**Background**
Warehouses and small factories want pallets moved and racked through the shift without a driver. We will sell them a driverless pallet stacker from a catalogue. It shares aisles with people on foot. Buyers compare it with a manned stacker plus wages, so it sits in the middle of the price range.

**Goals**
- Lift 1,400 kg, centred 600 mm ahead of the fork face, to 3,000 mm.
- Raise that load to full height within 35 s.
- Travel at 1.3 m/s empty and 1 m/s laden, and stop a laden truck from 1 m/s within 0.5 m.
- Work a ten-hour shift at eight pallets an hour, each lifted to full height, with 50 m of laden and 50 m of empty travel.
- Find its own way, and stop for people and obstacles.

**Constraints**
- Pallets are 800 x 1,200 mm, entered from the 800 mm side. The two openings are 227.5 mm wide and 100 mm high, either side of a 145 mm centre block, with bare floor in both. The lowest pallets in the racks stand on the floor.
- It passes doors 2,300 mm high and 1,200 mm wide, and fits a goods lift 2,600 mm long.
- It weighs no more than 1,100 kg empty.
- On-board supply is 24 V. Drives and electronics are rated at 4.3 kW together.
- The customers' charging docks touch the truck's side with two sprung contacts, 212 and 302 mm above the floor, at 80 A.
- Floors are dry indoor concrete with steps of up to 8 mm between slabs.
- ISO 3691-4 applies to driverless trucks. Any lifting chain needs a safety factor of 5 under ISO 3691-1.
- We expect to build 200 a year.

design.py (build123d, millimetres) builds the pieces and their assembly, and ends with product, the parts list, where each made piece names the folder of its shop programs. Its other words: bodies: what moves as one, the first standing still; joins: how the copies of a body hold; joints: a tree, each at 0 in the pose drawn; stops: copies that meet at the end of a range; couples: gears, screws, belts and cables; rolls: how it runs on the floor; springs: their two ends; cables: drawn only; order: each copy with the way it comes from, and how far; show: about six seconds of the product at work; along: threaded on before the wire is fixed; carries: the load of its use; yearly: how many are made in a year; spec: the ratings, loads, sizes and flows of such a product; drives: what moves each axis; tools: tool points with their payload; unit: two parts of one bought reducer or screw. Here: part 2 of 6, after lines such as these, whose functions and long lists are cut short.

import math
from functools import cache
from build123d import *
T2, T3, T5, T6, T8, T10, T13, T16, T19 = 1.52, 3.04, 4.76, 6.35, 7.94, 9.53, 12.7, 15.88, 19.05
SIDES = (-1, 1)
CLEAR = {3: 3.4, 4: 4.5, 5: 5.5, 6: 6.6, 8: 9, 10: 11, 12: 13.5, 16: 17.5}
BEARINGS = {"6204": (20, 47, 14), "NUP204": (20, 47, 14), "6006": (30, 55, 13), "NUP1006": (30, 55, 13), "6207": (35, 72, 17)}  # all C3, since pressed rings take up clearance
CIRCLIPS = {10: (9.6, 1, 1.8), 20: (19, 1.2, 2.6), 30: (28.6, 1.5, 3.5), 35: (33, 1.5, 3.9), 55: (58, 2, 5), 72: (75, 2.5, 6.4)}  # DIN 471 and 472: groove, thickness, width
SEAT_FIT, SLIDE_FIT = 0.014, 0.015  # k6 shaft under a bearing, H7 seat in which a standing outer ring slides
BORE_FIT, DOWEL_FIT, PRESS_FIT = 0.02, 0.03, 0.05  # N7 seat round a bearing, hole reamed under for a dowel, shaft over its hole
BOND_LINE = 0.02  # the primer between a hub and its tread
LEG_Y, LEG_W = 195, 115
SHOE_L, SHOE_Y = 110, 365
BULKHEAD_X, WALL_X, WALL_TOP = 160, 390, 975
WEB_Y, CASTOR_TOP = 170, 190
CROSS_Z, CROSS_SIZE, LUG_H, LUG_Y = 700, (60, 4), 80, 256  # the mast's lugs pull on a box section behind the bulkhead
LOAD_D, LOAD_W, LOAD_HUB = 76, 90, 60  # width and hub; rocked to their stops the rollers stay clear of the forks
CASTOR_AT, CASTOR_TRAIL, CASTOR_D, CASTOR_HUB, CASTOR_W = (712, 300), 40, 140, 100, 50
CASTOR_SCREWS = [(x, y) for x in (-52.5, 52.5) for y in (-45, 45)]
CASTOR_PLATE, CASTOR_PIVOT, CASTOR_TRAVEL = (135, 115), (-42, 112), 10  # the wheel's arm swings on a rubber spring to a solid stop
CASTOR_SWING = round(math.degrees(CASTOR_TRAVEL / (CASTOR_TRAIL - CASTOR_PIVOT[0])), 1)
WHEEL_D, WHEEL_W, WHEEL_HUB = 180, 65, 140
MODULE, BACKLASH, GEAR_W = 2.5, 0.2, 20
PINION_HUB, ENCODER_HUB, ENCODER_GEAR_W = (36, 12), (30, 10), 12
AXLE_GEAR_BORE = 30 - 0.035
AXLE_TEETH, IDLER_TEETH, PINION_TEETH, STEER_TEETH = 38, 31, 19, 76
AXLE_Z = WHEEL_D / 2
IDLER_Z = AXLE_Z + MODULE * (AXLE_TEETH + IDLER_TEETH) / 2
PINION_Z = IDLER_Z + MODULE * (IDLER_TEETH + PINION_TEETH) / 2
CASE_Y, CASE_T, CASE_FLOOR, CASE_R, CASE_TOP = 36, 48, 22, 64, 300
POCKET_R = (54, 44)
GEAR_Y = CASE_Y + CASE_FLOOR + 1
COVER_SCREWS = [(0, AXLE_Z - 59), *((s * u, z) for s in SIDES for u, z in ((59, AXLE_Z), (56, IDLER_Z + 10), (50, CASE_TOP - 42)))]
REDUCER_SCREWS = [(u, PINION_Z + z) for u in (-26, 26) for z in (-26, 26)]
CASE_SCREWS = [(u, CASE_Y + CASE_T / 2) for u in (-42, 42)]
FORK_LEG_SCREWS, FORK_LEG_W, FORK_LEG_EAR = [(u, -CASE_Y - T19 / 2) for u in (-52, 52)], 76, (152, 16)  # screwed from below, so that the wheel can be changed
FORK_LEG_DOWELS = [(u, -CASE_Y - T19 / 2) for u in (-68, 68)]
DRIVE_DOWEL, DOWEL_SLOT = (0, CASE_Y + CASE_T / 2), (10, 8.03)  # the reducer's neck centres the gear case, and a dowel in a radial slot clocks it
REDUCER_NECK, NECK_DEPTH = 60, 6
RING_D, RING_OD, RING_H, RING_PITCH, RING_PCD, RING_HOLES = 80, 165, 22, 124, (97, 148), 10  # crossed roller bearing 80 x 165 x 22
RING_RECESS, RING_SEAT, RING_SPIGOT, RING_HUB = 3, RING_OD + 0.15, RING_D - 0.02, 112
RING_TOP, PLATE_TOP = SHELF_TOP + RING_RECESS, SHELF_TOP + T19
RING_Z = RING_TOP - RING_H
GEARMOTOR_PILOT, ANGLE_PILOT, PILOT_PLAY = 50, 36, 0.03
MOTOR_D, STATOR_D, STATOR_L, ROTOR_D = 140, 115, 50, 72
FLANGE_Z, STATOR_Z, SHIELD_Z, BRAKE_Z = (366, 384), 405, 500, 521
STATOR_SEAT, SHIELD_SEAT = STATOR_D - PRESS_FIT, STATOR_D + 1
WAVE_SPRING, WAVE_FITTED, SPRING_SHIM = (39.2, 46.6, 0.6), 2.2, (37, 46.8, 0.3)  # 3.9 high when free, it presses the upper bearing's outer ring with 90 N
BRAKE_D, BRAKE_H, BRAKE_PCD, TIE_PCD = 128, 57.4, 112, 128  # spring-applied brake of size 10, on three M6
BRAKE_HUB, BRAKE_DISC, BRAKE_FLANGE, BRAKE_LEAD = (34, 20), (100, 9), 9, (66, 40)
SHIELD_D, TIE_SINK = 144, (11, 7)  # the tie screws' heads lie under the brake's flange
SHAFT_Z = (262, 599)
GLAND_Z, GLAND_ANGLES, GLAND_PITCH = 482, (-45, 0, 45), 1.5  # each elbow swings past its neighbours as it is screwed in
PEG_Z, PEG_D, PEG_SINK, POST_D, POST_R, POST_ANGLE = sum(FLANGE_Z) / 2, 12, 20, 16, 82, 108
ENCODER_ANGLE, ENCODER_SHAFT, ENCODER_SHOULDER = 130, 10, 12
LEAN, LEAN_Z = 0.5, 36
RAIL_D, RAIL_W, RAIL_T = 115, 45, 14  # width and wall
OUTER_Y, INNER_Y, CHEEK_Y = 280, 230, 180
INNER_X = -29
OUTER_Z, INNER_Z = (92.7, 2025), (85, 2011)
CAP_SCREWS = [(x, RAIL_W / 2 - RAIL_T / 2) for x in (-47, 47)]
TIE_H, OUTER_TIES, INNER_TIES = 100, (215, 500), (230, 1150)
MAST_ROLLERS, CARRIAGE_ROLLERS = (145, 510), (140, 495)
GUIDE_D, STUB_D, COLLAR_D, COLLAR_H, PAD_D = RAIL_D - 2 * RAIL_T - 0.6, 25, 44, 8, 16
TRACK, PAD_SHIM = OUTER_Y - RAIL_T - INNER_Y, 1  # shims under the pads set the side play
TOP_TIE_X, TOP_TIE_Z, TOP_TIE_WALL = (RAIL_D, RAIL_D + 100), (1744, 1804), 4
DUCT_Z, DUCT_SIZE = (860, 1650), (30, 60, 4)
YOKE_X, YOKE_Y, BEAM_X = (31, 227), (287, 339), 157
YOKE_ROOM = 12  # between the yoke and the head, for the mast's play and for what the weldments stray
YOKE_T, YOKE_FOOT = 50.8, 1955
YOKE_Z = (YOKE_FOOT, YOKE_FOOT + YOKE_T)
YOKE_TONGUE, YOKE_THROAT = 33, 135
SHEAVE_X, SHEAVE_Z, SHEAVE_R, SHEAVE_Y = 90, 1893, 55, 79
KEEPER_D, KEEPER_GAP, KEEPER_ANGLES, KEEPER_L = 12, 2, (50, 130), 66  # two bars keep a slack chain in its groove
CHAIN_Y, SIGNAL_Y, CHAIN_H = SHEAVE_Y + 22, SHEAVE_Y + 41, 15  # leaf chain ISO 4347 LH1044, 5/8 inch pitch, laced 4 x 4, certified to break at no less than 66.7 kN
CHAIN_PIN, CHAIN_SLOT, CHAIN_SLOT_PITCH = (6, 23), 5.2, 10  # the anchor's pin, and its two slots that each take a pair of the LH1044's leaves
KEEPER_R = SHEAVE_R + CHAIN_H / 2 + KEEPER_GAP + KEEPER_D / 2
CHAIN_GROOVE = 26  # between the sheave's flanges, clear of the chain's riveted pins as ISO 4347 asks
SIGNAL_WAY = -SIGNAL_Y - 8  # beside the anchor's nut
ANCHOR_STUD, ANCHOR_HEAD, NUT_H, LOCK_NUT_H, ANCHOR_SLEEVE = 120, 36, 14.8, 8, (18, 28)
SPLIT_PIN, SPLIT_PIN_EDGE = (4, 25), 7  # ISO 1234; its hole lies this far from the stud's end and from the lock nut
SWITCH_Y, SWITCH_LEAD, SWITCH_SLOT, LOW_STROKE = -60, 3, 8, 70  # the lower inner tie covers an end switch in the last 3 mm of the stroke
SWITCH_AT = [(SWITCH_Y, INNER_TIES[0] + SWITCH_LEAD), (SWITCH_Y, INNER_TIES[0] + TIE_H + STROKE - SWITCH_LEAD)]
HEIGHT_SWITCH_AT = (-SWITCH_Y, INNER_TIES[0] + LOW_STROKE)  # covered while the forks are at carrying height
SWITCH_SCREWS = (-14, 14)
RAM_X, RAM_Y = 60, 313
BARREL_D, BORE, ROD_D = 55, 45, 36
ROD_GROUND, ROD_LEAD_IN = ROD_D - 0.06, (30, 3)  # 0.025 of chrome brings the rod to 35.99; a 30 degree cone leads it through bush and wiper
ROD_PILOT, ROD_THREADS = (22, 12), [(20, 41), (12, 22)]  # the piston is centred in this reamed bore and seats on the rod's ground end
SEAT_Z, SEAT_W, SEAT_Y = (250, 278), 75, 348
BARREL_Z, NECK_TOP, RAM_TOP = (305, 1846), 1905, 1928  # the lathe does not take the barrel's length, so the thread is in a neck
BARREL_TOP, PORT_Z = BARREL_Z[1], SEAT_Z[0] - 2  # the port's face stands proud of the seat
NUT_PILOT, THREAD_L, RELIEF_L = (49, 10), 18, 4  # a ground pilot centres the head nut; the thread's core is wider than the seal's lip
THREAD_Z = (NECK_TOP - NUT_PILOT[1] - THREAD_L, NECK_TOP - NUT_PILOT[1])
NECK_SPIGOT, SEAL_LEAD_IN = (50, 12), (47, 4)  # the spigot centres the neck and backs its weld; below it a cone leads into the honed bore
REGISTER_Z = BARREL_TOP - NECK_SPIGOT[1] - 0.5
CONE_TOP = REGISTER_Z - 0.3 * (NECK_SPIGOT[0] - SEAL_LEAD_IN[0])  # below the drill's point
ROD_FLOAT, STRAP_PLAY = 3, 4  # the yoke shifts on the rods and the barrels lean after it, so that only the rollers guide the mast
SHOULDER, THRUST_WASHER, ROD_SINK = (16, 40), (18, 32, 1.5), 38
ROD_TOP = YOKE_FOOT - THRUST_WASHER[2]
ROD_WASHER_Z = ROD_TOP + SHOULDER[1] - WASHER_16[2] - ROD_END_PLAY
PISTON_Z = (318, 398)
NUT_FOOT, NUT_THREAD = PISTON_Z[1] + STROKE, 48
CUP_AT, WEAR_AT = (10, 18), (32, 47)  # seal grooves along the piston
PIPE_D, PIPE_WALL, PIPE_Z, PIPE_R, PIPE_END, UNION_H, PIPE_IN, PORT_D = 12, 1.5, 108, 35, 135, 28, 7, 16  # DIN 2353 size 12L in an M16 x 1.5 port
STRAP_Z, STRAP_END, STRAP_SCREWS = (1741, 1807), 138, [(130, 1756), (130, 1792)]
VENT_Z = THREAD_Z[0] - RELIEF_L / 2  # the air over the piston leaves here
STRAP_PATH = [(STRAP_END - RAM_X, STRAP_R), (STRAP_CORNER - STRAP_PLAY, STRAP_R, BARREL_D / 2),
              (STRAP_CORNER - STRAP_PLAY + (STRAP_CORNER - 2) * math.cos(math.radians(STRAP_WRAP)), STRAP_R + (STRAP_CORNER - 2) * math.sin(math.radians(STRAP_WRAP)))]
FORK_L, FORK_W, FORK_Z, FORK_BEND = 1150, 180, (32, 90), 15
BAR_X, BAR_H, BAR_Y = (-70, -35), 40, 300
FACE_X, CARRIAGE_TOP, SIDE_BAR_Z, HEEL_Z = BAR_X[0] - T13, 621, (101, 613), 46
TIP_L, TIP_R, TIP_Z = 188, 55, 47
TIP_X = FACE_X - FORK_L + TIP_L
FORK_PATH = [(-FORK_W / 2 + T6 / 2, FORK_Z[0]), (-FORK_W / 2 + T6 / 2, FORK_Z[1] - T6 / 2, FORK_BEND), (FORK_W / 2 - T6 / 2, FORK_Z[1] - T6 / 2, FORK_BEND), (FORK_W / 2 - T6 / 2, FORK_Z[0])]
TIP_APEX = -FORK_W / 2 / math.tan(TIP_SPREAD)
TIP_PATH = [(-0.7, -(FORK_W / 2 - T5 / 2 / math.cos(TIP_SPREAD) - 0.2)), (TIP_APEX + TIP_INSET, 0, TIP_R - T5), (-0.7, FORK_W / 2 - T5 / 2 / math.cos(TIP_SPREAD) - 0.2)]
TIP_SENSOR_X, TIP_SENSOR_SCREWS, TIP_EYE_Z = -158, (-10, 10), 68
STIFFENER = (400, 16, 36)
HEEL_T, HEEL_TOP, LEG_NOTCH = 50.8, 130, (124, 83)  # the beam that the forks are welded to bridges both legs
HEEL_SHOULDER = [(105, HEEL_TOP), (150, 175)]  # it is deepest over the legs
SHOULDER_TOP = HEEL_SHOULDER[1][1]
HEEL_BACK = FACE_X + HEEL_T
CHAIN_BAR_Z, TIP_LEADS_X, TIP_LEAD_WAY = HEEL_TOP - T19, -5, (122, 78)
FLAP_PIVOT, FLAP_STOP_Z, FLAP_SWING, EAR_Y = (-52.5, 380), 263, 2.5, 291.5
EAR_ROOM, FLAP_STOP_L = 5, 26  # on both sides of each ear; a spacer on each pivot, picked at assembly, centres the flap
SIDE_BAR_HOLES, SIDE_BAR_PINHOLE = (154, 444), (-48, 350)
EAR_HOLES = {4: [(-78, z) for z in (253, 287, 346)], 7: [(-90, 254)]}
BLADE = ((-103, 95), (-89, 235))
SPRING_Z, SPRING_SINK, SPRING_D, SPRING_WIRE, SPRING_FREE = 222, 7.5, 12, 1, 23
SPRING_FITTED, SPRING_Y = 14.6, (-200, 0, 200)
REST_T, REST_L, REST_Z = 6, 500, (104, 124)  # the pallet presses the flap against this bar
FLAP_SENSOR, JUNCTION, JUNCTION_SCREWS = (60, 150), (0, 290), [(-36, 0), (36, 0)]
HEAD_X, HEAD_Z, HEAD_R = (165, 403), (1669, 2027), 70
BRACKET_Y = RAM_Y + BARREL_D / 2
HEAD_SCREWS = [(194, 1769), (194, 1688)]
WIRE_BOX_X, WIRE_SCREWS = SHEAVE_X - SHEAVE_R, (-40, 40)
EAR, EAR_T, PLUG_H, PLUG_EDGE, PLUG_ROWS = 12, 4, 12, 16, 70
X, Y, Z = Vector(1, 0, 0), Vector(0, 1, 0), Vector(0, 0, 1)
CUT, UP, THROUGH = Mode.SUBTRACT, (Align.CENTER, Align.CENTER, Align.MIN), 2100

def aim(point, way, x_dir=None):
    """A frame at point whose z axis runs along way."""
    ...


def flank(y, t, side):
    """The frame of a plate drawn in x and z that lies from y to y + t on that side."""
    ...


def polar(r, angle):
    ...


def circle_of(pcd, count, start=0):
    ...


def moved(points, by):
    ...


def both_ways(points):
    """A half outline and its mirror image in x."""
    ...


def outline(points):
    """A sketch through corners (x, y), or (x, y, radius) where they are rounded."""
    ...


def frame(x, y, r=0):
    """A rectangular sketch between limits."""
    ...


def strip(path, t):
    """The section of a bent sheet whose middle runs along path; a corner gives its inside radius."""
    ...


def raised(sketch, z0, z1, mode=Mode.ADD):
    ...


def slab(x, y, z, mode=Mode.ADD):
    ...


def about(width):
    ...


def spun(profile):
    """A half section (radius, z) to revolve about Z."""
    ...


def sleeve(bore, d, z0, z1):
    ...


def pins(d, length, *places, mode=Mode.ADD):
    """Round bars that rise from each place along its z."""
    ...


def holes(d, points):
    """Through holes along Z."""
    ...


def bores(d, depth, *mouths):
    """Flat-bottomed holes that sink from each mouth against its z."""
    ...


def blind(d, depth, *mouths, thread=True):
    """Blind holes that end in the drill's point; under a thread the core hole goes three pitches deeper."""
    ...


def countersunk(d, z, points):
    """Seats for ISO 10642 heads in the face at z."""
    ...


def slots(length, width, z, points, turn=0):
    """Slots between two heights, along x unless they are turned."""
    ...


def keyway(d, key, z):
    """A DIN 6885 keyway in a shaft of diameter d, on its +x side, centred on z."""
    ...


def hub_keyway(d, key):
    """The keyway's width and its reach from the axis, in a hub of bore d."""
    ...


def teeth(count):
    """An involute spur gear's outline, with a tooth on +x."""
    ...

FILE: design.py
def make_load_hub():
    r, seat, end = LOAD_HUB / 2 - BOND_LINE, (BEARINGS["6204"][1] - BORE_FIT) / 2, LOAD_W / 2
    half = [(r, end - 0.8), (r - 0.8, end), (seat + 0.5, end), (seat, end - 0.5), (seat, end - BEARINGS["6204"][2]), (20.5, end - BEARINGS["6204"][2])]
    with BuildPart() as hub:
        revolve(spun([*half, *((a, -b) for a, b in reversed(half))]))
    return hub.part


@cache
def make_tyre(d, bore, width, edge):
    with BuildPart() as tyre:
        revolve(spun([(bore / 2, -width / 2), (d / 2, -width / 2, edge), (d / 2, width / 2, edge), (bore / 2, width / 2)]))
    return tyre.part


def make_castor_plate():
    with BuildPart() as plate:
        raised(frame(*map(about, CASTOR_PLATE), 12), CASTOR_TOP - 6, CASTOR_TOP)
        holes(CLEAR[10], CASTOR_SCREWS)
        revolve(spun([(0, CASTOR_TOP - 26), (15, CASTOR_TOP - 26), (15, CASTOR_TOP - 20), (10, CASTOR_TOP - 20), (10, CASTOR_TOP - 12), (40, CASTOR_TOP - 12), (40, CASTOR_TOP - 6), (0, CASTOR_TOP - 6)]))
    return plate.part


def make_castor_shim():
    with BuildPart() as shim:
        extrude(frame(*map(about, CASTOR_PLATE), 12), T2)
        holes(CLEAR[10], CASTOR_SCREWS)
    return shim.part


CASTOR_HEAD, ARM_Y = CASTOR_TOP - 34, CASTOR_W / 2 + 3


def make_castor_fork():
    (x, z), top = CASTOR_PIVOT, CASTOR_TOP - 12.05
    with BuildPart() as fork:
        revolve(spun([(10.05, top), (42, top), (42, CASTOR_HEAD), (16, CASTOR_HEAD), (16, top - 7.9), (10.05, top - 7.9)]))
        extrude(Plane.XZ * outline([(x - 14, z), (x + 14, z), (-18, CASTOR_HEAD), (-36, CASTOR_HEAD)]), 20, both=True)
        pins(40, 2 * ARM_Y - 0.2, aim((x, 0.1 - ARM_Y, z), Y))  # the rubber spring's housing
        bores(20.1, 2 * ARM_Y, aim((x, ARM_Y, z), Y))
    return fork.part


def make_castor_arm():
    (x, z), axle = CASTOR_PIVOT, (CASTOR_TRAIL, CASTOR_D / 2)
    stop = [Vector(u - x, CASTOR_HEAD - z).rotate(Axis.Z, -CASTOR_SWING) + Vector(x, z) for u in (22, 4)]  # it meets the fork's head
    with BuildPart() as arm:
        for s in SIDES:
            extrude(flank(ARM_Y, 5, s) * outline([(x - 16, z + 16, 14), (x - 16, z - 12, 14), (axle[0] - 12, axle[1] - 14, 10), (axle[0] + 14, axle[1] - 14, 10), (axle[0] + 14, 100, 20),
                                                  *((p.X, p.Y) for p in stop), (-10, z + 16, 10)]), 5)
        pins(20, 2 * ARM_Y, *(aim((u, -ARM_Y, v), Y) for u, v in (axle, CASTOR_PIVOT)))
    return arm.part


def make_castor_hub():
    half = [(CASTOR_HUB / 2, CASTOR_W / 2), (42, CASTOR_W / 2), (40, 14), (26, 14), (24, CASTOR_W / 2 + 2.9), (10.05, CASTOR_W / 2 + 2.9)]
    with BuildPart() as hub:
        revolve(spun([*half, *((r, -z) for r, z in reversed(half))]))
        bores(7, 5, aim((-12, 14, -ARM_Y), -Z))  # its grease nipple lies sunk in here
    return hub.part


# ---------------------------------------------------------------- Outer and inner mast
def rail(z):
    """A mast channel about its own middle, with the web on +y and tapped holes for its cap."""
    raised(frame(about(RAIL_D), about(RAIL_W)), *z)
    slab(about(RAIL_D - 2 * RAIL_T), (-RAIL_W, RAIL_W / 2 - RAIL_T), z, CUT)
    blind(6, 14, *((x, y, z[1]) for x, y in CAP_SCREWS))


def make_outer_rail():
    with BuildPart() as channel:
        rail(OUTER_Z)
    return channel.part


def make_far_inner_rail():
    with BuildPart() as channel:
        rail(INNER_Z)
        bores(STUB_D, RAIL_T, *(aim((-INNER_X, RAIL_W / 2, z), Y) for z in MAST_ROLLERS))
    return channel.part


def make_near_inner_rail():
    with BuildPart() as channel:
        add(make_far_inner_rail())
        mirror(about=Plane.XZ, mode=Mode.REPLACE)
    return channel.part


def make_rail_cap():
    with BuildPart() as cap:
        extrude(frame(about(RAIL_D), about(RAIL_W), 3), T6)
        countersunk(6, T6, CAP_SCREWS)
    return cap.part


def make_mast_foot():
    with BuildPart() as foot:
        extrude(frame(about(SHOE_L + 14), (INNER_Y + 3, SHOE_Y - 15), 3), T13)
    return foot.part


def tie(t, half):
    extrude(frame(about(2 * half), (0, TIE_H)), t)


def make_lower_outer_tie():
    with BuildPart() as plate:
        tie(T13, OUTER_Y - 12)
        holes(4, [(y + u, z - OUTER_TIES[0]) for y, z in (SWITCH_AT[0], HEIGHT_SWITCH_AT) for u in SWITCH_SCREWS])
    return plate.part


def make_upper_outer_tie():
    with BuildPart() as plate:
        tie(T13, OUTER_Y - 12)
    return plate.part


def make_lower_inner_tie():
    """Thick enough for the end switches to see it."""
    with BuildPart() as plate:
        tie(T16, INNER_Y - 12)
    return plate.part


def make_upper_inner_tie():
    with BuildPart() as plate:
        tie(T8, INNER_Y - 12)
    return plate.part


def make_mast_lug():
    """Welded between the leaning rail and the bulkhead."""
    low, high = (CROSS_Z + z for z in about(LUG_H))
    rail_back = lambda z: RAIL_D / math.cos(math.radians(LEAN)) + (z - LEAN_Z) * math.tan(math.radians(LEAN))
    with BuildPart() as lug:
        extrude(outline([(rail_back(low), low), (BULKHEAD_X, low), (BULKHEAD_X, high), (rail_back(high), high)]), T13)
    return lug.part


TIE_END_Y = BRACKET_Y - T6 - T2 - T13
FIXED_X, HANGING_X = SHEAVE_X + SHEAVE_R, SHEAVE_X - SHEAVE_R  # the chain's two runs


def make_top_tie():
    with BuildPart() as box:
        with BuildSketch(Plane.XZ):
            add(frame(TOP_TIE_X, TOP_TIE_Z, 2 * TOP_TIE_WALL))
            add(frame(*((a + TOP_TIE_WALL, b - TOP_TIE_WALL) for a, b in (TOP_TIE_X, TOP_TIE_Z)), TOP_TIE_WALL), mode=CUT)
        extrude(amount=TIE_END_Y, both=True)
        holes(ANCHOR_SLEEVE[1], [(FIXED_X, s * CHAIN_Y) for s in SIDES])
        holes(11, [(FIXED_X, SIGNAL_WAY)])
        bores(4, TOP_TIE_WALL, *(aim((RAIL_D, SWITCH_AT[1][0] + u, SWITCH_AT[1][1]), -X) for u in SWITCH_SCREWS))
    return box.part


def make_anchor_sleeve():
    """Takes the squeeze of the anchor's nuts and the chain's pull through both walls of the top tie."""
    with BuildPart() as tube:
        revolve(sleeve(*ANCHOR_SLEEVE, *TOP_TIE_Z))
    return tube.part


def make_cable_bush():
    low, top = TOP_TIE_Z
    with BuildPart() as bush:
        revolve(spun([(3.6, low - 4), (5.3, low - 4), (5.9, low), (5.5, low), (5.5, top), (7.5, top), (7.5, top + 3), (3.6, top + 3)]))
    return bush.part


def make_tie_end():
    with BuildPart() as end:
        extrude(frame(TOP_TIE_X, TOP_TIE_Z, 2 * TOP_TIE_WALL), T13)
        holes(8, STRAP_SCREWS)
        holes(CLEAR[6], HEAD_SCREWS[:1])
    return end.part


def make_head_shim():
    """Thinner or more of them take up what the two weldments stray."""
    with BuildPart() as shim:
        extrude(frame((TOP_TIE_X[0] + 1, STRAP_END + 12), TOP_TIE_Z, 3), T2)
        holes(CLEAR[8], STRAP_SCREWS)
    return shim.part


def make_cable_duct():
    depth, width, wall = DUCT_SIZE
    with BuildPart() as duct:
        raised(frame(about(depth), about(width), wall + 1), *DUCT_Z)
        raised(frame(about(depth - 2 * wall), about(width - 2 * wall), 1), *DUCT_Z, CUT)
    return duct.part


def make_yoke_beam():
    """Beam, arms and the tongues that are welded to the inner rails are one plate."""
    rail_back, (inner, outer) = INNER_X + RAIL_D, (INNER_Y - RAIL_W / 2 + v for v in about(YOKE_TONGUE))
    half = [(YOKE_X[1], BRACKET_Y - YOKE_ROOM, 3), (HEAD_X[0] - YOKE_ROOM, BRACKET_Y - YOKE_ROOM, 15), (YOKE_THROAT, YOKE_Y[1], 15), (YOKE_X[0], YOKE_Y[1], 3), (YOKE_X[0], YOKE_Y[0], 3),
            (YOKE_THROAT, YOKE_Y[0], 15), (YOKE_THROAT, outer, 15), (rail_back, outer), (rail_back, inner), (BEAM_X, inner, 20)]
    with BuildPart() as beam:
        extrude(outline([*half, *((p[0], -p[1], *p[2:]) for p in reversed(half))]), YOKE_T)
        holes(SHOULDER[0] + 2 * ROD_FLOAT, [(RAM_X, s * RAM_Y) for s in SIDES])
        bores(ROD_SINK, YOKE_Z[1] - ROD_WASHER_Z, *((RAM_X, s * RAM_Y, YOKE_T) for s in SIDES))
    return beam.part


KEEPERS = moved([polar(KEEPER_R, angle) for angle in KEEPER_ANGLES], (SHEAVE_X, SHEAVE_Z))


def make_sheave_plate():
    front = SHEAVE_X - 64
    with BuildPart() as plate:
        extrude(outline([(SHEAVE_X - 36, SHEAVE_Z - 55, 30), (200, SHEAVE_Z - 55, 30), (220, YOKE_Z[0]), (BEAM_X, YOKE_Z[0]), (BEAM_X, YOKE_Z[1] - 8),
                         (SHEAVE_X, YOKE_Z[1] - 8, 20), (front, SHEAVE_Z + 72, 15), (front, SHEAVE_Z + 30, 30)]), T19)
        holes(STUB_D, [(SHEAVE_X, SHEAVE_Z)])
        holes(KEEPER_D, KEEPERS)
    return plate.part


def make_chain_keeper():
    with BuildPart() as bar:
        pins(KEEPER_D, KEEPER_L, (0, 0, 0))
    return bar.part


# ---------------------------------------------------------------- Guide rollers and sheaves
ROLLER_BEARING = BEARINGS["6207"]


def stub_profile(bearings):
    """A weld-in stub for one or two bearings and their circlip."""
    r, spigot, seat = ROLLER_BEARING[0] / 2 + SEAT_FIT / 2, STUB_D / 2 - 0.1, COLLAR_H + bearings * ROLLER_BEARING[2]
    groove = CIRCLIPS[35][0] / 2
    return [(0, 1 - RAIL_T), (spigot - 1, 1 - RAIL_T), (spigot, 2 - RAIL_T), (spigot, 0), (COLLAR_D / 2, 0), (COLLAR_D / 2, COLLAR_H), (r, COLLAR_H), (r, seat),
            (groove, seat), (groove, seat + 1.6), (r, seat + 1.6), (r, seat + 4.2), (r - 0.8, seat + 5), (0, seat + 5)]


STUB_END = stub_profile(1)[-1][1]


def make_roller_stub():
    with BuildPart() as stub:
        revolve(spun(stub_profile(1)))
        blind(PAD_D, 12, (0, 0, STUB_END), thread=False)
    return stub.part


def make_sheave_stub():
    with BuildPart() as stub:
        revolve(spun(stub_profile(2)))
    return stub.part


def make_side_pad():
    r, top = PAD_D / 2 + 0.02, TRACK - STUB_END - PAD_SHIM - 0.25
    with BuildPart() as pad:
        revolve(spun([(0, -9), (r - 0.6, -9), (r, -8.4), (r, 0), (13, 0), (13, top - 1.5), (11.5, top), (0, top)]))
    return pad.part


def housing_bore(bearings):
    """The inside of a roller or sheave, from its open end: lead-in, circlip groove, seat and shoulder."""
    r, groove, seat = (ROLLER_BEARING[1] - BORE_FIT) / 2, CIRCLIPS[72][0] / 2, COLLAR_H + bearings * ROLLER_BEARING[2]
    return [(r + 0.5, seat + 5.5), (r, seat + 5), (r, seat + 2.65), (groove, seat + 2.65), (groove, seat), (r, seat), (r, COLLAR_H), (r - 3.5, COLLAR_H), (r - 3.5, COLLAR_H - 2.5)]


def make_guide_roller():
    inside = housing_bore(1)
    r, z0, z1 = GUIDE_D / 2, inside[-1][1], inside[0][1]
    with BuildPart() as roller:
        revolve(spun([*inside, (r - 1.5, z0), (r, z0 + 1.5), (r, z1 - 1.5), (r - 1.5, z1)]))
    return roller.part


def make_sheave():
    inside = housing_bore(2)
    r, z0, z1 = SHEAVE_R + 3, inside[-1][1], inside[0][1]
    grooves = [(CHAIN_Y - SHEAVE_Y, CHAIN_GROOVE, SHEAVE_R - CHAIN_H / 2), (SIGNAL_Y - SHEAVE_Y, 8, SHEAVE_R - 3.5)]
    with BuildPart() as sheave:
        revolve(spun([*inside, (r - 0.5, z0), (r, z0 + 0.5), (r, z1 - 0.5), (r - 0.5, z1)]))
        for z, width, floor in grooves:
            revolve(sleeve(2 * floor, 2 * r + 2, z - width / 2, z + width / 2), mode=CUT)
    return sheave.part


SPLIT_PIN_AT = aim((8, 0, SPLIT_PIN_EDGE - ANCHOR_STUD), X)


def make_chain_anchor():
    with BuildPart() as anchor:
        chain_pin = aim((0, -CHAIN_PIN[1] / 2, ANCHOR_HEAD - CHAIN_H / 2), Y)
        pins(16, ANCHOR_STUD, (0, 0, -ANCHOR_STUD))
        slab(about(20), about(22), (0, ANCHOR_HEAD))
        for y in about(CHAIN_SLOT_PITCH):
            slab(about(20), (y - CHAIN_SLOT / 2, y + CHAIN_SLOT / 2), (ANCHOR_HEAD - 19, ANCHOR_HEAD), CUT)  # for the chain's leaves
        pins(*CHAIN_PIN, chain_pin)
        bores(SPLIT_PIN[0], 16, SPLIT_PIN_AT)
    return anchor.part


# ---------------------------------------------------------------- Lift cylinders
def make_cylinder_seat():
    with BuildPart() as seat:
        slab(about(SEAT_W), (OUTER_Y, SEAT_Y), SEAT_Z)
        holes(25, [(0, RAM_Y)])
        bores(6, SEAT_Y - RAM_Y, aim((0, SEAT_Y, sum(SEAT_Z) / 2), Y))
    return seat.part


def make_cylinder_saddle():
    """The barrel's top lies in it, under the strap."""
    with BuildPart() as saddle:
        extrude(outline([(RAM_X + 12, OUTER_Y), (RAM_X + 50, OUTER_Y), (RAM_X + 50, RAM_Y + 10, 4), (RAM_X + 12, RAM_Y + 10)]), T8)
        holes(BARREL_D + 0.4, [(RAM_X, RAM_Y)])
    return saddle.part


def make_cylinder_base():
    r, spigot, z0 = BARREL_D / 2, BORE / 2 - 0.1, PORT_Z
    port, core = PORT_D / 2, (PORT_D - 1.5) / 2
    with BuildPart() as base:
        revolve(spun([(port, z0), (11.6, z0), (12.4, z0 + 0.8), (12.4, SEAT_Z[1]), (r, SEAT_Z[1]), (r, BARREL_Z[0]), (spigot, BARREL_Z[0]), (spigot, PISTON_Z[0] - 1), (spigot - 1, PISTON_Z[0]),
                      (core, PISTON_Z[0]), (core, z0 + 16), (port, z0 + 16)]))
        bores(36, 2, (0, 0, PISTON_Z[0]))  # lets the oil under the resting piston
    return base.part

def make_barrel():
    """One length of honed tube; the whole stroke of seal and wear ring lies in it."""
    r, register = BARREL_D / 2, NECK_SPIGOT[0] / 2
    with BuildPart() as barrel:
        revolve(spun([(BORE / 2, BARREL_Z[0]), (r, BARREL_Z[0]), (r, BARREL_TOP), (register, BARREL_TOP), (register, REGISTER_Z), (SEAL_LEAD_IN[0] / 2, CONE_TOP), (BORE / 2, CONE_TOP - SEAL_LEAD_IN[1])]))
    return barrel.part


def make_cylinder_neck():
    r, thread, core, pilot, (low, high) = BARREL_D / 2, NUT_THREAD / 2, (NUT_THREAD - 1.5) / 2, NUT_PILOT[0] / 2, THREAD_Z
    spigot, foot = (NECK_SPIGOT[0] - PILOT_PLAY) / 2, BARREL_TOP - NECK_SPIGOT[1]
    with BuildPart() as neck:
        revolve(spun([(core, foot), (spigot - 0.5, foot), (spigot, foot + 0.5), (spigot, BARREL_TOP), (r, BARREL_TOP), (r, NECK_TOP), (pilot + 0.5, NECK_TOP), (pilot, NECK_TOP - 0.5), (pilot, high), (thread, high),
                      (thread, low), (thread + 0.25, low), (thread + 0.25, low - RELIEF_L), (core, low - RELIEF_L)]))
        bores(3, 6, aim((r, 0, VENT_Z), X))
    return neck.part


BUSH_SIZE, WIPER_SIZE = (ROD_D + 0.06, 40, 30), (ROD_GROUND, 44, 7)
NUT_THREAD_Z = (THREAD_Z[0] + 1, THREAD_Z[1] + 1 - RELIEF_L)
PISTON_THREAD_Z = (PISTON_Z[1] + 15, PISTON_Z[1] + 35.6)


def make_head_nut():
    """Its nose only stops the piston, and stands clear of the neck."""
    nose, thread, seat, wiper, free = BORE / 2 - 0.5, NUT_THREAD / 2, BUSH_SIZE[1] / 2, WIPER_SIZE[1] / 2, ROD_D / 2 + 0.5
    pilot, (low, high) = (NUT_PILOT[0] - PILOT_PLAY) / 2, NUT_THREAD_Z
    with BuildPart() as nut:
        revolve(spun([(free, NUT_FOOT), (nose - 0.5, NUT_FOOT), (nose, NUT_FOOT + 0.5), (nose, low), (thread - 1, low), (thread, low + 1), (thread, high), (thread - 1.2, high),
                      (thread - 1.2, high + RELIEF_L), (pilot, high + RELIEF_L), (pilot, NECK_TOP), (29, NECK_TOP), (29, RAM_TOP - 1), (28, RAM_TOP), (wiper, RAM_TOP), (wiper, RAM_TOP - WIPER_SIZE[2]),
                      (seat, RAM_TOP - WIPER_SIZE[2]), (seat, RAM_TOP - WIPER_SIZE[2] - BUSH_SIZE[2]), (free, RAM_TOP - WIPER_SIZE[2] - BUSH_SIZE[2])]))
        blind(4, 6, *((x, 0, RAM_TOP) for x in (-25.2, 25.2)), thread=False)  # for the pin spanner
    return nut.part


def make_piston():
    r, z0, z1 = BORE / 2 - 0.25, *PISTON_Z
    pilot, (start, tip) = (ROD_PILOT[0] - PILOT_PLAY) / 2, PISTON_THREAD_Z
    with BuildPart() as piston:
        revolve(spun([(0, z0), (r - 1, z0), (r, z0 + 1), (r, z1 - 1), (r - 1, z1), (pilot, z1), (pilot, start - 5), (8.2, start - 5), (8.2, start), (10, start), (10, tip - 1.6), (8.4, tip), (0, tip)]))
        for floor, (a, b) in ((35, CUP_AT), (42, WEAR_AT)):
            revolve(sleeve(floor, BORE, z0 + a, z0 + b), mode=CUT)
    return piston.part


def make_piston_seal():
    with BuildPart() as cup:
        revolve(spun([(17.1, 0), (18.4, 0), (19.2, 5.3), (20.8, 5.3), (21.6, 0), (BORE / 2 + 0.4, 0), (BORE / 2 + 0.4, 3), (BORE / 2, 7.5), (17.5, 7.5), (17.1, 3)]))
    return cup.part


def make_piston_rod():
    r, foot, (cone, length) = ROD_GROUND / 2, PISTON_Z[1], ROD_LEAD_IN
    with BuildPart() as rod:
        revolve(spun([(0, foot), (r, foot), (r, ROD_TOP - length), (r - length * math.tan(math.radians(cone)), ROD_TOP), (0, ROD_TOP)]))
        blind(*ROD_THREADS[0], aim((0, 0, foot), -Z))
        blind(ROD_PILOT[0] - 0.5, ROD_PILOT[1], aim((0, 0, foot), -Z), thread=False)
        bores(*ROD_PILOT, aim((0, 0, foot), -Z))
        blind(*ROD_THREADS[1], (0, 0, ROD_TOP))
    return rod.part


def make_port_union():
    with BuildPart() as union:
        for z0, z1 in ((-8, 0), (-UNION_H, -UNION_H + 14)):
            with BuildSketch(Plane.XY.offset(z0)):
                RegularPolygon(11, 6, major_radius=False)
            extrude(amount=z1 - z0)
        pins(PORT_D, UNION_H, (0, 0, 12 - UNION_H))
        holes(PIPE_D - 2 * PIPE_WALL, [(0, 0)])
        bores(PIPE_D, PIPE_IN, aim((0, 0, -UNION_H), -Z))
    return union.part


def make_hose_union():
    with BuildPart() as union:
        with BuildSketch():
            RegularPolygon(11, 6, major_radius=False)
        extrude(amount=30)
        pins(19, 22, (0, 0, 30))  # the hose's ferrule
        holes(PIPE_D - 2 * PIPE_WALL, [(0, 0)])
        bores(PIPE_D, PIPE_IN, aim((0, 0, 0), -Z))
    return union.part


PIPE_TOP = PORT_Z - UNION_H + PIPE_IN


def make_feed_pipe():
    with BuildPart() as pipe:
        with BuildLine(Plane.XZ):
            FilletPolyline((RAM_X, PIPE_TOP), (RAM_X, PIPE_Z), (PIPE_END, PIPE_Z), radius=PIPE_R)
        with BuildSketch(Plane((RAM_X, 0, PIPE_TOP))):
            Circle(PIPE_D / 2)
            Circle(PIPE_D / 2 - PIPE_WALL, mode=CUT)
        sweep()
    return pipe.part


def make_cylinder_strap():
    middle = sum(STRAP_Z) / 2
    with BuildPart() as strap:
        raised(strip(STRAP_PATH, T3), *about(STRAP_Z[1] - STRAP_Z[0]))
        bores(CLEAR[8], T3, *(aim((x - RAM_X, BARREL_D / 2 + T3, z - middle), Y) for x, z in STRAP_SCREWS))
    return strap.part


# ---------------------------------------------------------------- Carriage, forks and pallet flap
def make_fork():
    with BuildPart() as fork:
        raised(strip(FORK_PATH, T6), TIP_X, FACE_X)
    return fork.part


def make_fork_stiffener():
    with BuildPart() as bar:
        slab((FACE_X - STIFFENER[0], FACE_X), about(STIFFENER[1]), (FORK_Z[0], FORK_Z[0] + STIFFENER[2]))
    return bar.part


def make_tip_plate():
    with BuildPart() as plate:
        extrude(outline([(0, -FORK_W / 2), (0, FORK_W / 2), (TIP_APEX, 0, TIP_R)]), T6)
        countersunk(3, T6, [(TIP_SENSOR_X + u, 0) for u in TIP_SENSOR_SCREWS])
    return plate.part


def make_tip_rim():
    level = TIP_R - TIP_L - 8
    with BuildPart() as rim:
        raised(strip(TIP_PATH, T5), FORK_Z[0], FORK_Z[1] - T6)
        extrude(Plane.XZ * outline([(5, FORK_Z[0] - 1), (5, FORK_Z[0]), (level, TIP_Z), (-TIP_L - 5, TIP_Z), (-TIP_L - 5, FORK_Z[0] - 1)]), FORK_W, both=True, mode=CUT)
        bores(14, 12, aim((-TIP_L - 1, 0, TIP_EYE_Z), -X))  # for the tip sensor's beam
    return rim.part


def make_tip_sensor():
    with BuildPart() as sensor:
        slab(about(32), about(14), (-24, 0))
        pins(10, 3, aim((-16, 0, TIP_EYE_Z - FORK_Z[1] + T6), -X))
        pins(8, 8, aim((16, 0, -9), X))
        bores(3, 8, *((u, 0, 0) for u in TIP_SENSOR_SCREWS))
    return sensor.part


def make_carriage_plate():
    with BuildPart() as plate:
        extrude(outline(both_ways([*HEEL_SHOULDER, (EAR_Y - EAR_ROOM, SHOULDER_TOP), (EAR_Y - EAR_ROOM, CARRIAGE_TOP, 20)])), T13)
        extrude(frame(about(250), (350, 545), 25), T13, mode=CUT)
        holes(12.5, [FLAP_SENSOR])
        holes(4, moved(JUNCTION_SCREWS, JUNCTION))
        blind(SPRING_D + 0.5, SPRING_SINK - 0.15, *(aim((y, SPRING_Z, 0), -Z) for y in SPRING_Y), thread=False)
    return plate.part


def make_heel_beam():
    (width, top), low = LEG_NOTCH, FORK_Z[0]
    inner, outer = LEG_Y - width / 2, LEG_Y + width / 2
    with BuildPart() as beam:
        extrude(outline(both_ways([(inner, low), (inner, top, 8), (outer, top, 8), (outer, low), (BAR_Y, low), (BAR_Y, SHOULDER_TOP), *HEEL_SHOULDER[::-1]])), HEEL_T)
        holes(8, [(s * TIP_LEAD_WAY[0], TIP_LEAD_WAY[1]) for s in SIDES])
    return beam.part


def make_flap_rest():
    with BuildPart() as bar:
        slab((FACE_X - REST_T, FACE_X), about(REST_L), REST_Z)
    return bar.part


def make_upper_bar():
    with BuildPart() as bar:
        slab(BAR_X, about(2 * BAR_Y), (SIDE_BAR_Z[1] - BAR_H, SIDE_BAR_Z[1]))
    return bar.part


def make_heel_block():
    with BuildPart() as block:
        slab(about(BAR_X[1] - BAR_X[0]), (BAR_Y, BAR_Y + T13), (HEEL_Z, SIDE_BAR_Z[0]))
    return block.part


def make_side_bar():
    with BuildPart() as bar:
        extrude(frame(BAR_X, SIDE_BAR_Z), T13)
        holes(10, [FLAP_PIVOT])
        holes(6 - DOWEL_FIT, [(FLAP_PIVOT[0], FLAP_STOP_Z)])
        holes(9, [(FLAP_PIVOT[0], z) for z in SIDE_BAR_HOLES])  # spare holes, as for a load backrest
        holes(4, [SIDE_BAR_PINHOLE])
    return bar.part


def make_roller_cheek():
    high = SIDE_BAR_Z[1] - BAR_H
    with BuildPart() as cheek:
        extrude(outline([(BAR_X[0], SHOULDER_TOP), (HEEL_BACK, SHOULDER_TOP), (HEEL_BACK, 88), (66, 88, 15), (66, 535, 25), (BAR_X[1], high), (BAR_X[0], high)]), T19)
        holes(STUB_D, [(INNER_X + RAIL_D / 2, z) for z in CARRIAGE_ROLLERS])
    return cheek.part


def make_chain_bar():
    with BuildPart() as bar:
        extrude(frame((HEEL_BACK, 62), about(2 * (CHEEK_Y - T19))), T19)
        holes(CLEAR[16], [(HANGING_X, s * CHAIN_Y) for s in SIDES])
        holes(20, [(TIP_LEADS_X, 0)])  # for the fork sensors' cables
    return bar.part


def make_flap_ear():
    with BuildPart() as ear:
        extrude(outline([(-97, 205, 3), (-21, 221, 3), (-21, 397, 3), (-84, 397, 10), (-95, 370, 10)]), T3)
        holes(10.5, [FLAP_PIVOT])
        holes(13, [(FLAP_PIVOT[0] - 3.48, FLAP_STOP_Z)])  # the springs hold this hole's edge against the stop pin
        for d, points in EAR_HOLES.items():
            holes(d, points)
    return ear.part


def make_flap_blade():
    with BuildPart() as blade:
        extrude(frame(about(2 * EAR_Y), (0, round(math.dist(*BLADE))), 0), T3)
    return blade.part


def make_flap_pin():
    seat, end = 5 + DOWEL_FIT / 2, BAR_Y + T13 - EAR_Y + EAR_ROOM
    with BuildPart() as pin:
        revolve(spun([(0, -end), (4.4, -end), (4.98, 0.6 - end), (4.98, -T13), (seat, 0.3 - T13), (seat, 0), (9, 0), (9, 2), (8, 3), (0, 3)]))
    return pin.part


def make_flap_spring():
    with BuildPart() as spring:
        revolve(sleeve(SPRING_D - 2 * SPRING_WIRE, SPRING_D, 0, SPRING_FITTED))
    return spring.part


def make_flap_sensor():
    with BuildPart() as sensor:
        pins(17, 3, (0, 0, 0))
        pins(12, 40, (0, 0, 0))
        pins(7, 8, (0, 0, 40))
    return sensor.part


def make_junction_box():
    with BuildPart() as box:
        raised(frame(about(84), about(30), 4), 0, EAR_T)
        raised(frame(about(60), about(60), 5), 0, 28)
        pins(10, 8, *(aim((u, -30, 16), -Y) for u in (-16, 0, 16)), aim((-16, 30, 16), Y))
        holes(CLEAR[4], JUNCTION_SCREWS)
    return box.part


def make_end_switch():
    with BuildPart() as switch:
        raised(frame(about(40), about(26), 3), 0, 11)
        pins(7, 6, aim((0, -13, 5), -Y))
        for width, z in ((CLEAR[4], 0), (8, 6)):
            slots(SWITCH_SLOT + width, width, (z, 11), [(u, 0) for u in SWITCH_SCREWS], 90)
    return switch.part


def make_height_encoder():
    with BuildPart() as box:
        raised(frame(about(40), about(96), 5), 0, EAR_T)
        raised(frame(about(60), about(60), 6), 0, 40)
        pins(10, 6, (0, 0, 40))
        pins(38, 36, aim((30, 0, 20), X))
        holes(CLEAR[5], [(0, y) for y in WIRE_SCREWS])
    return box.part


# ---------------------------------------------------------------- Drive unit
AXLE_BEARING, SMALL_BEARING = BEARINGS["6006"], BEARINGS["6204"]
SEAL_SIZE = (35, 47, 5)
CASE_BEARING_Y, LEG_BEARING_Y = CASE_Y + SEAL_SIZE[2], -CASE_Y - 3 - AXLE_BEARING[2]
GEAR_END = GEAR_Y + GEAR_W
CASE_CLIP_Y, CLIP_GROOVE, AXLE_WASHER = CASE_BEARING_Y + AXLE_BEARING[2], 2.15, (13, 37, 3)


def case_outline(top):
    return outline([(-CASE_R, AXLE_Z - CASE_R, CASE_R), (CASE_R, AXLE_Z - CASE_R, CASE_R), (CASE_R, top, 3), (-CASE_R, top, 3)])


def gear_pocket():
    """Two circles, round the axle gear and the pinion, and their tangents."""
    lean = math.degrees(math.asin((POCKET_R[0] - POCKET_R[1]) / (PINION_Z - AXLE_Z)))
    low, high = ([(x, z + centre) for x, z in (polar(r, lean), polar(r, a), polar(r, 180 - lean))] for r, centre, a in zip(POCKET_R, (AXLE_Z, PINION_Z), (-90, 90)))
    return Face(Wire([Edge.make_three_point_arc(*high), Edge.make_line(high[2], low[2]), Edge.make_three_point_arc(*low[::-1]), Edge.make_line(low[0], high[0])]))


def make_gear_case():
    with BuildPart() as case:
        extrude(case_outline(CASE_TOP), CASE_T)
        raised(gear_pocket(), CASE_FLOOR, CASE_T, CUT)
        holes(SEAL_SIZE[1], [(0, AXLE_Z)])
        bores(AXLE_BEARING[1] + SLIDE_FIT, CASE_FLOOR - SEAL_SIZE[2], (0, AXLE_Z, CASE_FLOOR))
        pins(CIRCLIPS[55][0], CLIP_GROOVE, (0, AXLE_Z, CASE_CLIP_Y - CASE_Y), mode=CUT)  # shoulder and circlip hold this bearing both ways; the fork leg's floats
        holes(20, [(0, IDLER_Z)])
        holes(50, [(0, PINION_Z)])  # the reducer's pilot
        holes(CLEAR[6], REDUCER_SCREWS)
        bores(11, 6.5, *((u, z, CASE_FLOOR) for u, z in REDUCER_SCREWS))
        blind(4, 10, *((u, z, CASE_T) for u, z in COVER_SCREWS))
        blind(10, 22, *(aim((u, CASE_TOP, CASE_T / 2), Y) for u, _ in CASE_SCREWS))
        blind(8 - DOWEL_FIT, 9, aim((0, CASE_TOP, CASE_T / 2), Y), thread=False)
    return case.part


def make_case_cover():
    with BuildPart() as cover:
        extrude(case_outline(CASE_TOP - 10), T5)
        countersunk(4, T5, COVER_SCREWS)
    return cover.part


def fork_leg_outline(top):
    half, ear, under = FORK_LEG_W / 2, FORK_LEG_EAR[0] / 2, CASE_TOP - FORK_LEG_EAR[1]
    return outline(both_ways([(half, AXLE_Z - 40, 36), (half, under, 5), (ear, under), (ear, top)]))


def make_fork_leg():
    with BuildPart() as leg:
        extrude(fork_leg_outline(CASE_TOP), T19)
        holes(AXLE_BEARING[1] + SLIDE_FIT, [(0, AXLE_Z)])
        bores(CLEAR[8], FORK_LEG_EAR[1], *(aim((u, CASE_TOP, T19 / 2), Y) for u, _ in FORK_LEG_SCREWS))
        bores(8.03, FORK_LEG_EAR[1], *(aim((u, CASE_TOP, T19 / 2), Y) for u, _ in FORK_LEG_DOWELS))
    return leg.part


def make_drive_axle():
    r, groove, collar = 15 + SEAT_FIT / 2, CIRCLIPS[30][0] / 2, SEAL_SIZE[0] / 2
    near, far = LEG_BEARING_Y + 0.5, GEAR_END + 4
    with BuildPart() as axle:
        revolve(spun([(0, near), (r - 0.6, near), (r, near + 0.6), (r, WHEEL_W / 2), (collar - 0.5, WHEEL_W / 2), (collar, WHEEL_W / 2 + 1.5), (collar, CASE_BEARING_Y), (r, CASE_BEARING_Y), (r, far - 0.6), (r - 0.6, far), (0, far)]))
        revolve(sleeve(2 * groove, 32, GEAR_END, GEAR_END + 1.6), mode=CUT)
        blind(12, 25, aim((0, 0, near), -Z))  # its screw clamps bearing, spacer and wheel against the collar
        keyway(30, "wheel", 0)
        keyway(30, "gear", GEAR_Y + GEAR_W / 2 - 0.5)
    return axle.part


def cut_hub_keyway(d, key):
    width, reach = hub_keyway(d, key)
    slab((0, reach), about(width), (-200, 200), CUT)


def make_wheel_hub():
    r, end = WHEEL_HUB / 2 - BOND_LINE, WHEEL_W / 2
    half = [(r, end - 1), (r - 1, end), (15.315, end), (15.015, end - 0.3)]
    with BuildPart() as hub:
        revolve(spun([*half, *((a, -b) for a, b in reversed(half))]))
        holes(24, circle_of(88, 6, 30))
        cut_hub_keyway(30, "wheel")
    return hub.part


def make_axle_spacer():
    with BuildPart() as spacer:
        revolve(sleeve(30.2, 37, 0, -WHEEL_W / 2 - LEG_BEARING_Y - AXLE_BEARING[2]))
    return spacer.part


def make_axle_gear():
    with BuildPart() as gear:
        extrude(teeth(AXLE_TEETH), GEAR_W)
        for d, length in ((44, GEAR_Y - CASE_CLIP_Y - 1), (36, GEAR_Y - CASE_CLIP_Y)):  # the hub's nose bears on the inner ring alone
            pins(d, length, (0, 0, -length))
        holes(AXLE_GEAR_BORE, [(0, 0)])
        cut_hub_keyway(30, "gear")
        holes(8, circle_of(62, 2, 90))  # for a puller
    return gear.part


def make_idler_gear():
    with BuildPart() as gear:
        extrude(teeth(IDLER_TEETH), GEAR_W)
        holes(41, [(0, 0)])
        bores(SMALL_BEARING[1] - BORE_FIT, GEAR_W - 3, (0, 0, GEAR_W))
    return gear.part


def make_idler_pin():
    seat, r, top = 10 + PRESS_FIT / 2, 10 + SEAT_FIT / 2, 4 + SMALL_BEARING[2]
    with BuildPart() as pin:
        revolve(spun([(0, 1 - CASE_FLOOR), (seat - 0.8, 1 - CASE_FLOOR), (seat, 1.8 - CASE_FLOOR), (seat, 0), (13, 0), (13, 4), (r, 4), (r, top + 3.4), (r - 0.6, top + 4), (0, top + 4)]))
        revolve(sleeve(CIRCLIPS[20][0], 22, top, top + 1.3), mode=CUT)
    return pin.part


def make_pinion():
    with BuildPart() as gear:
        extrude(teeth(PINION_TEETH), GEAR_W)
        pins(*PINION_HUB, (0, 0, -PINION_HUB[1]))
        holes(20.02, [(0, 0)])
        cut_hub_keyway(20, "pinion")
    return gear.part


PINION_KEY_Z, ENCODER_SEAT_L = (GEAR_W - PINION_HUB[1]) / 2, ENCODER_GEAR_W + ENCODER_HUB[1]


def make_encoder_pinion():
    with BuildPart() as gear:
        extrude(teeth(PINION_TEETH), ENCODER_GEAR_W)
        pins(*ENCODER_HUB, (0, 0, ENCODER_GEAR_W))
        holes(ENCODER_SHAFT + 0.02, [(0, 0)])
        cut_hub_keyway(ENCODER_SHAFT, "encoder")
    return gear.part


def pinion_shaft(start):
    """A gearbox's output shaft, from z = start to beyond the pinion, whose teeth begin at z = 0."""
    pins(25, -start - PINION_HUB[1], (0, 0, start))
    pins(20, PINION_HUB[1] + GEAR_W + 3.5, (0, 0, -PINION_HUB[1]))
    revolve(sleeve(CIRCLIPS[20][0], 22, GEAR_W, GEAR_W + 1.3), mode=CUT)
    keyway(20, "pinion", PINION_KEY_Z)


REDUCER_TOP = CASE_TOP + NECK_DEPTH - 1


def make_reducer_housing():
    with BuildPart() as housing:
        extrude(flank(1 - CASE_Y, 2 * CASE_Y - 1, 1) * frame(about(80), (PINION_Z - 40, PINION_Z + 40), 8), 2 * CASE_Y - 1)
        pins(REDUCER_NECK - PILOT_PLAY, REDUCER_TOP - PINION_Z - 30, (0, 0, PINION_Z + 30))
        chamfer(housing.edges().sort_by(Axis.Z)[-1], 0.8)
        pins(49.96, 6, aim((0, CASE_Y, PINION_Z), Y))
        bores(25.1, 62, aim((0, CASE_Y + 6, PINION_Z), Y))
        bores(34.1, REDUCER_TOP - PINION_Z - 13, (0, 0, REDUCER_TOP))
        bores(10, 20, (0, 0, PINION_Z + 20))
        bores(6, 14, *(aim((u, CASE_Y, z), Y) for u, z in REDUCER_SCREWS))
    return housing.part


def make_reducer_output():
    with BuildPart() as shaft:
        pinion_shaft(-GEAR_Y - 19.9)
    return shaft.part


def make_reducer_input():
    with BuildPart() as socket:
        pins(34, REDUCER_TOP - PINION_Z - 13.1, (0, 0, PINION_Z + 13.1))
        bores(19.02, REDUCER_TOP - SHAFT_Z[0], (0, 0, REDUCER_TOP))
        slab((0, hub_keyway(19, "motor")[1]), about(6), (SHAFT_Z[0], REDUCER_TOP), CUT)
    return socket.part


INNER_SCREWS, OUTER_SCREWS = (circle_of(pcd, RING_HOLES, 18) for pcd in RING_PCD)
TIE_SCREWS, BRAKE_SCREWS = circle_of(TIE_PCD, 4, GLAND_ANGLES[2] / 2), circle_of(BRAKE_PCD, 3)
STEER_GEAR_TOP = RING_Z - 4


def make_steering_gear():
    with BuildPart() as gear:
        raised(teeth(STEER_TEETH), CASE_TOP, STEER_GEAR_TOP)
        revolve(spun([(0, STEER_GEAR_TOP), (RING_HUB / 2, STEER_GEAR_TOP), (RING_HUB / 2, RING_Z), (RING_SPIGOT / 2, RING_Z), (RING_SPIGOT / 2, RING_Z + 4.2), (RING_D / 2 - 0.8, RING_Z + 5), (0, RING_Z + 5)]))
        holes(41, [(0, 0)])
        revolve(spun([(0, CASE_TOP), (REDUCER_NECK / 2 + 0.5, CASE_TOP), (REDUCER_NECK / 2, CASE_TOP + 0.5), (REDUCER_NECK / 2, CASE_TOP + NECK_DEPTH), (0, CASE_TOP + NECK_DEPTH)]), mode=CUT)
        blind(5, 12, *((u, v, RING_Z) for u, v in INNER_SCREWS))
        holes(CLEAR[10], CASE_SCREWS)
        bores(18, RING_Z - CASE_TOP - 11, *((u, v, RING_Z) for u, v in CASE_SCREWS))
        holes(8, FORK_LEG_SCREWS)
        holes(8 - DOWEL_FIT, FORK_LEG_DOWELS)
        slots(*DOWEL_SLOT, (CASE_TOP, CASE_TOP + 9), [DRIVE_DOWEL], 90)
    return gear.part


def make_slewing_outer_ring():
    with BuildPart() as ring:
        revolve(sleeve(RING_PITCH + 0.1, RING_OD, 0, RING_H))
        revolve(sleeve(RING_PITCH, RING_PITCH + 6, 8, 14), mode=CUT)  # the rollers' track
        holes(CLEAR[5], OUTER_SCREWS)
        bores(9.5, 5.4, *(aim((u, v, 0), -Z) for u, v in OUTER_SCREWS))
    return ring.part


def make_slewing_inner_ring():
    with BuildPart() as ring:
        revolve(sleeve(RING_D, RING_PITCH, 0, RING_H))
        revolve(sleeve(RING_PITCH - 2, RING_PITCH + 5.9, 8.05, 13.95))
        holes(CLEAR[5], INNER_SCREWS)
    return ring.part


LOWER_BEARING_Z, UPPER_BEARING_Z = FLANGE_Z[1] + 4 - SMALL_BEARING[2], SHIELD_Z - 6
HOUSING_BORE = STATOR_D - 5
INNER_SCREW_Z = FLANGE_Z[1] - 3
GLANDS = [Rot(0, 0, angle) * aim((MOTOR_D / 2, 0, GLAND_Z), X) for angle in GLAND_ANGLES]


def make_motor_flange():
    spigot, seat, pilot, top = RING_D / 2 - 0.01, (SMALL_BEARING[1] + SLIDE_FIT) / 2, HOUSING_BORE / 2 - 0.02, FLANGE_Z[1] + 4
    with BuildPart() as flange:
        revolve(spun([(20.5, RING_TOP - 5), (spigot - 0.8, RING_TOP - 5), (spigot, RING_TOP - 4.2), (spigot, RING_TOP), (RING_HUB / 2, RING_TOP), (RING_HUB / 2, FLANGE_Z[0]), (MOTOR_D / 2, FLANGE_Z[0]),
                      (MOTOR_D / 2, FLANGE_Z[1]), (pilot, FLANGE_Z[1]), (pilot, top - 0.6), (pilot - 0.6, top), (seat + 0.5, top), (seat, top - 0.5), (seat, LOWER_BEARING_Z), (20.5, LOWER_BEARING_Z)]))
        holes(CLEAR[5], INNER_SCREWS)
        bores(9.5, top - INNER_SCREW_Z, *((u, v, top) for u, v in INNER_SCREWS))
        holes(6, TIE_SCREWS)
        blind(PEG_D - DOWEL_FIT, PEG_SINK + 1, aim((MOTOR_D / 2, 0, PEG_Z), X), thread=False)
    return flange.part


def make_motor_housing():
    """Steel, so that it keeps its grip on the stator when both are hot."""
    r, low, seat, mouth, stack = MOTOR_D / 2, HOUSING_BORE / 2, STATOR_SEAT / 2, SHIELD_SEAT / 2, STATOR_Z + STATOR_L
    with BuildPart() as housing:
        revolve(spun([(low + 0.5, FLANGE_Z[1]), (r, FLANGE_Z[1]), (r, SHIELD_Z), (mouth + 0.8, SHIELD_Z), (mouth, SHIELD_Z - 0.8), (mouth, stack + 2), (seat, stack), (seat, STATOR_Z), (low, STATOR_Z), (low, FLANGE_Z[1] + 0.5)]))
        holes(CLEAR[6], TIE_SCREWS)
        bores(20, 20, *GLANDS)  # M20 x 1.5, one for each phase
    return housing.part


def make_motor_shield():
    pilot, seat, top = SHIELD_SEAT / 2 - 0.02, (SMALL_BEARING[1] + SLIDE_FIT) / 2, UPPER_BEARING_Z + SMALL_BEARING[2] + WAVE_FITTED + SPRING_SHIM[2]
    with BuildPart() as shield:
        revolve(spun([(seat + 0.5, UPPER_BEARING_Z), (pilot - 0.6, UPPER_BEARING_Z), (pilot, UPPER_BEARING_Z + 0.6), (pilot, SHIELD_Z), (SHIELD_D / 2, SHIELD_Z), (SHIELD_D / 2, BRAKE_Z - 1), (SHIELD_D / 2 - 1, BRAKE_Z),
                      (20.5, BRAKE_Z), (20.5, top), (seat, top), (seat, UPPER_BEARING_Z + 0.5)]))
        holes(CLEAR[6], TIE_SCREWS)
        bores(*TIE_SINK, *((u, v, BRAKE_Z) for u, v in TIE_SCREWS))
        blind(6, 14, *((u, v, BRAKE_Z) for u, v in BRAKE_SCREWS))
    return shield.part


BRAKE_KEY_Z, INPUT_KEY_Z, ENCODER_Z = BRAKE_Z + BRAKE_FLANGE + BRAKE_HUB[1] / 2, SHAFT_Z[0] + 17, BRAKE_Z + BRAKE_H
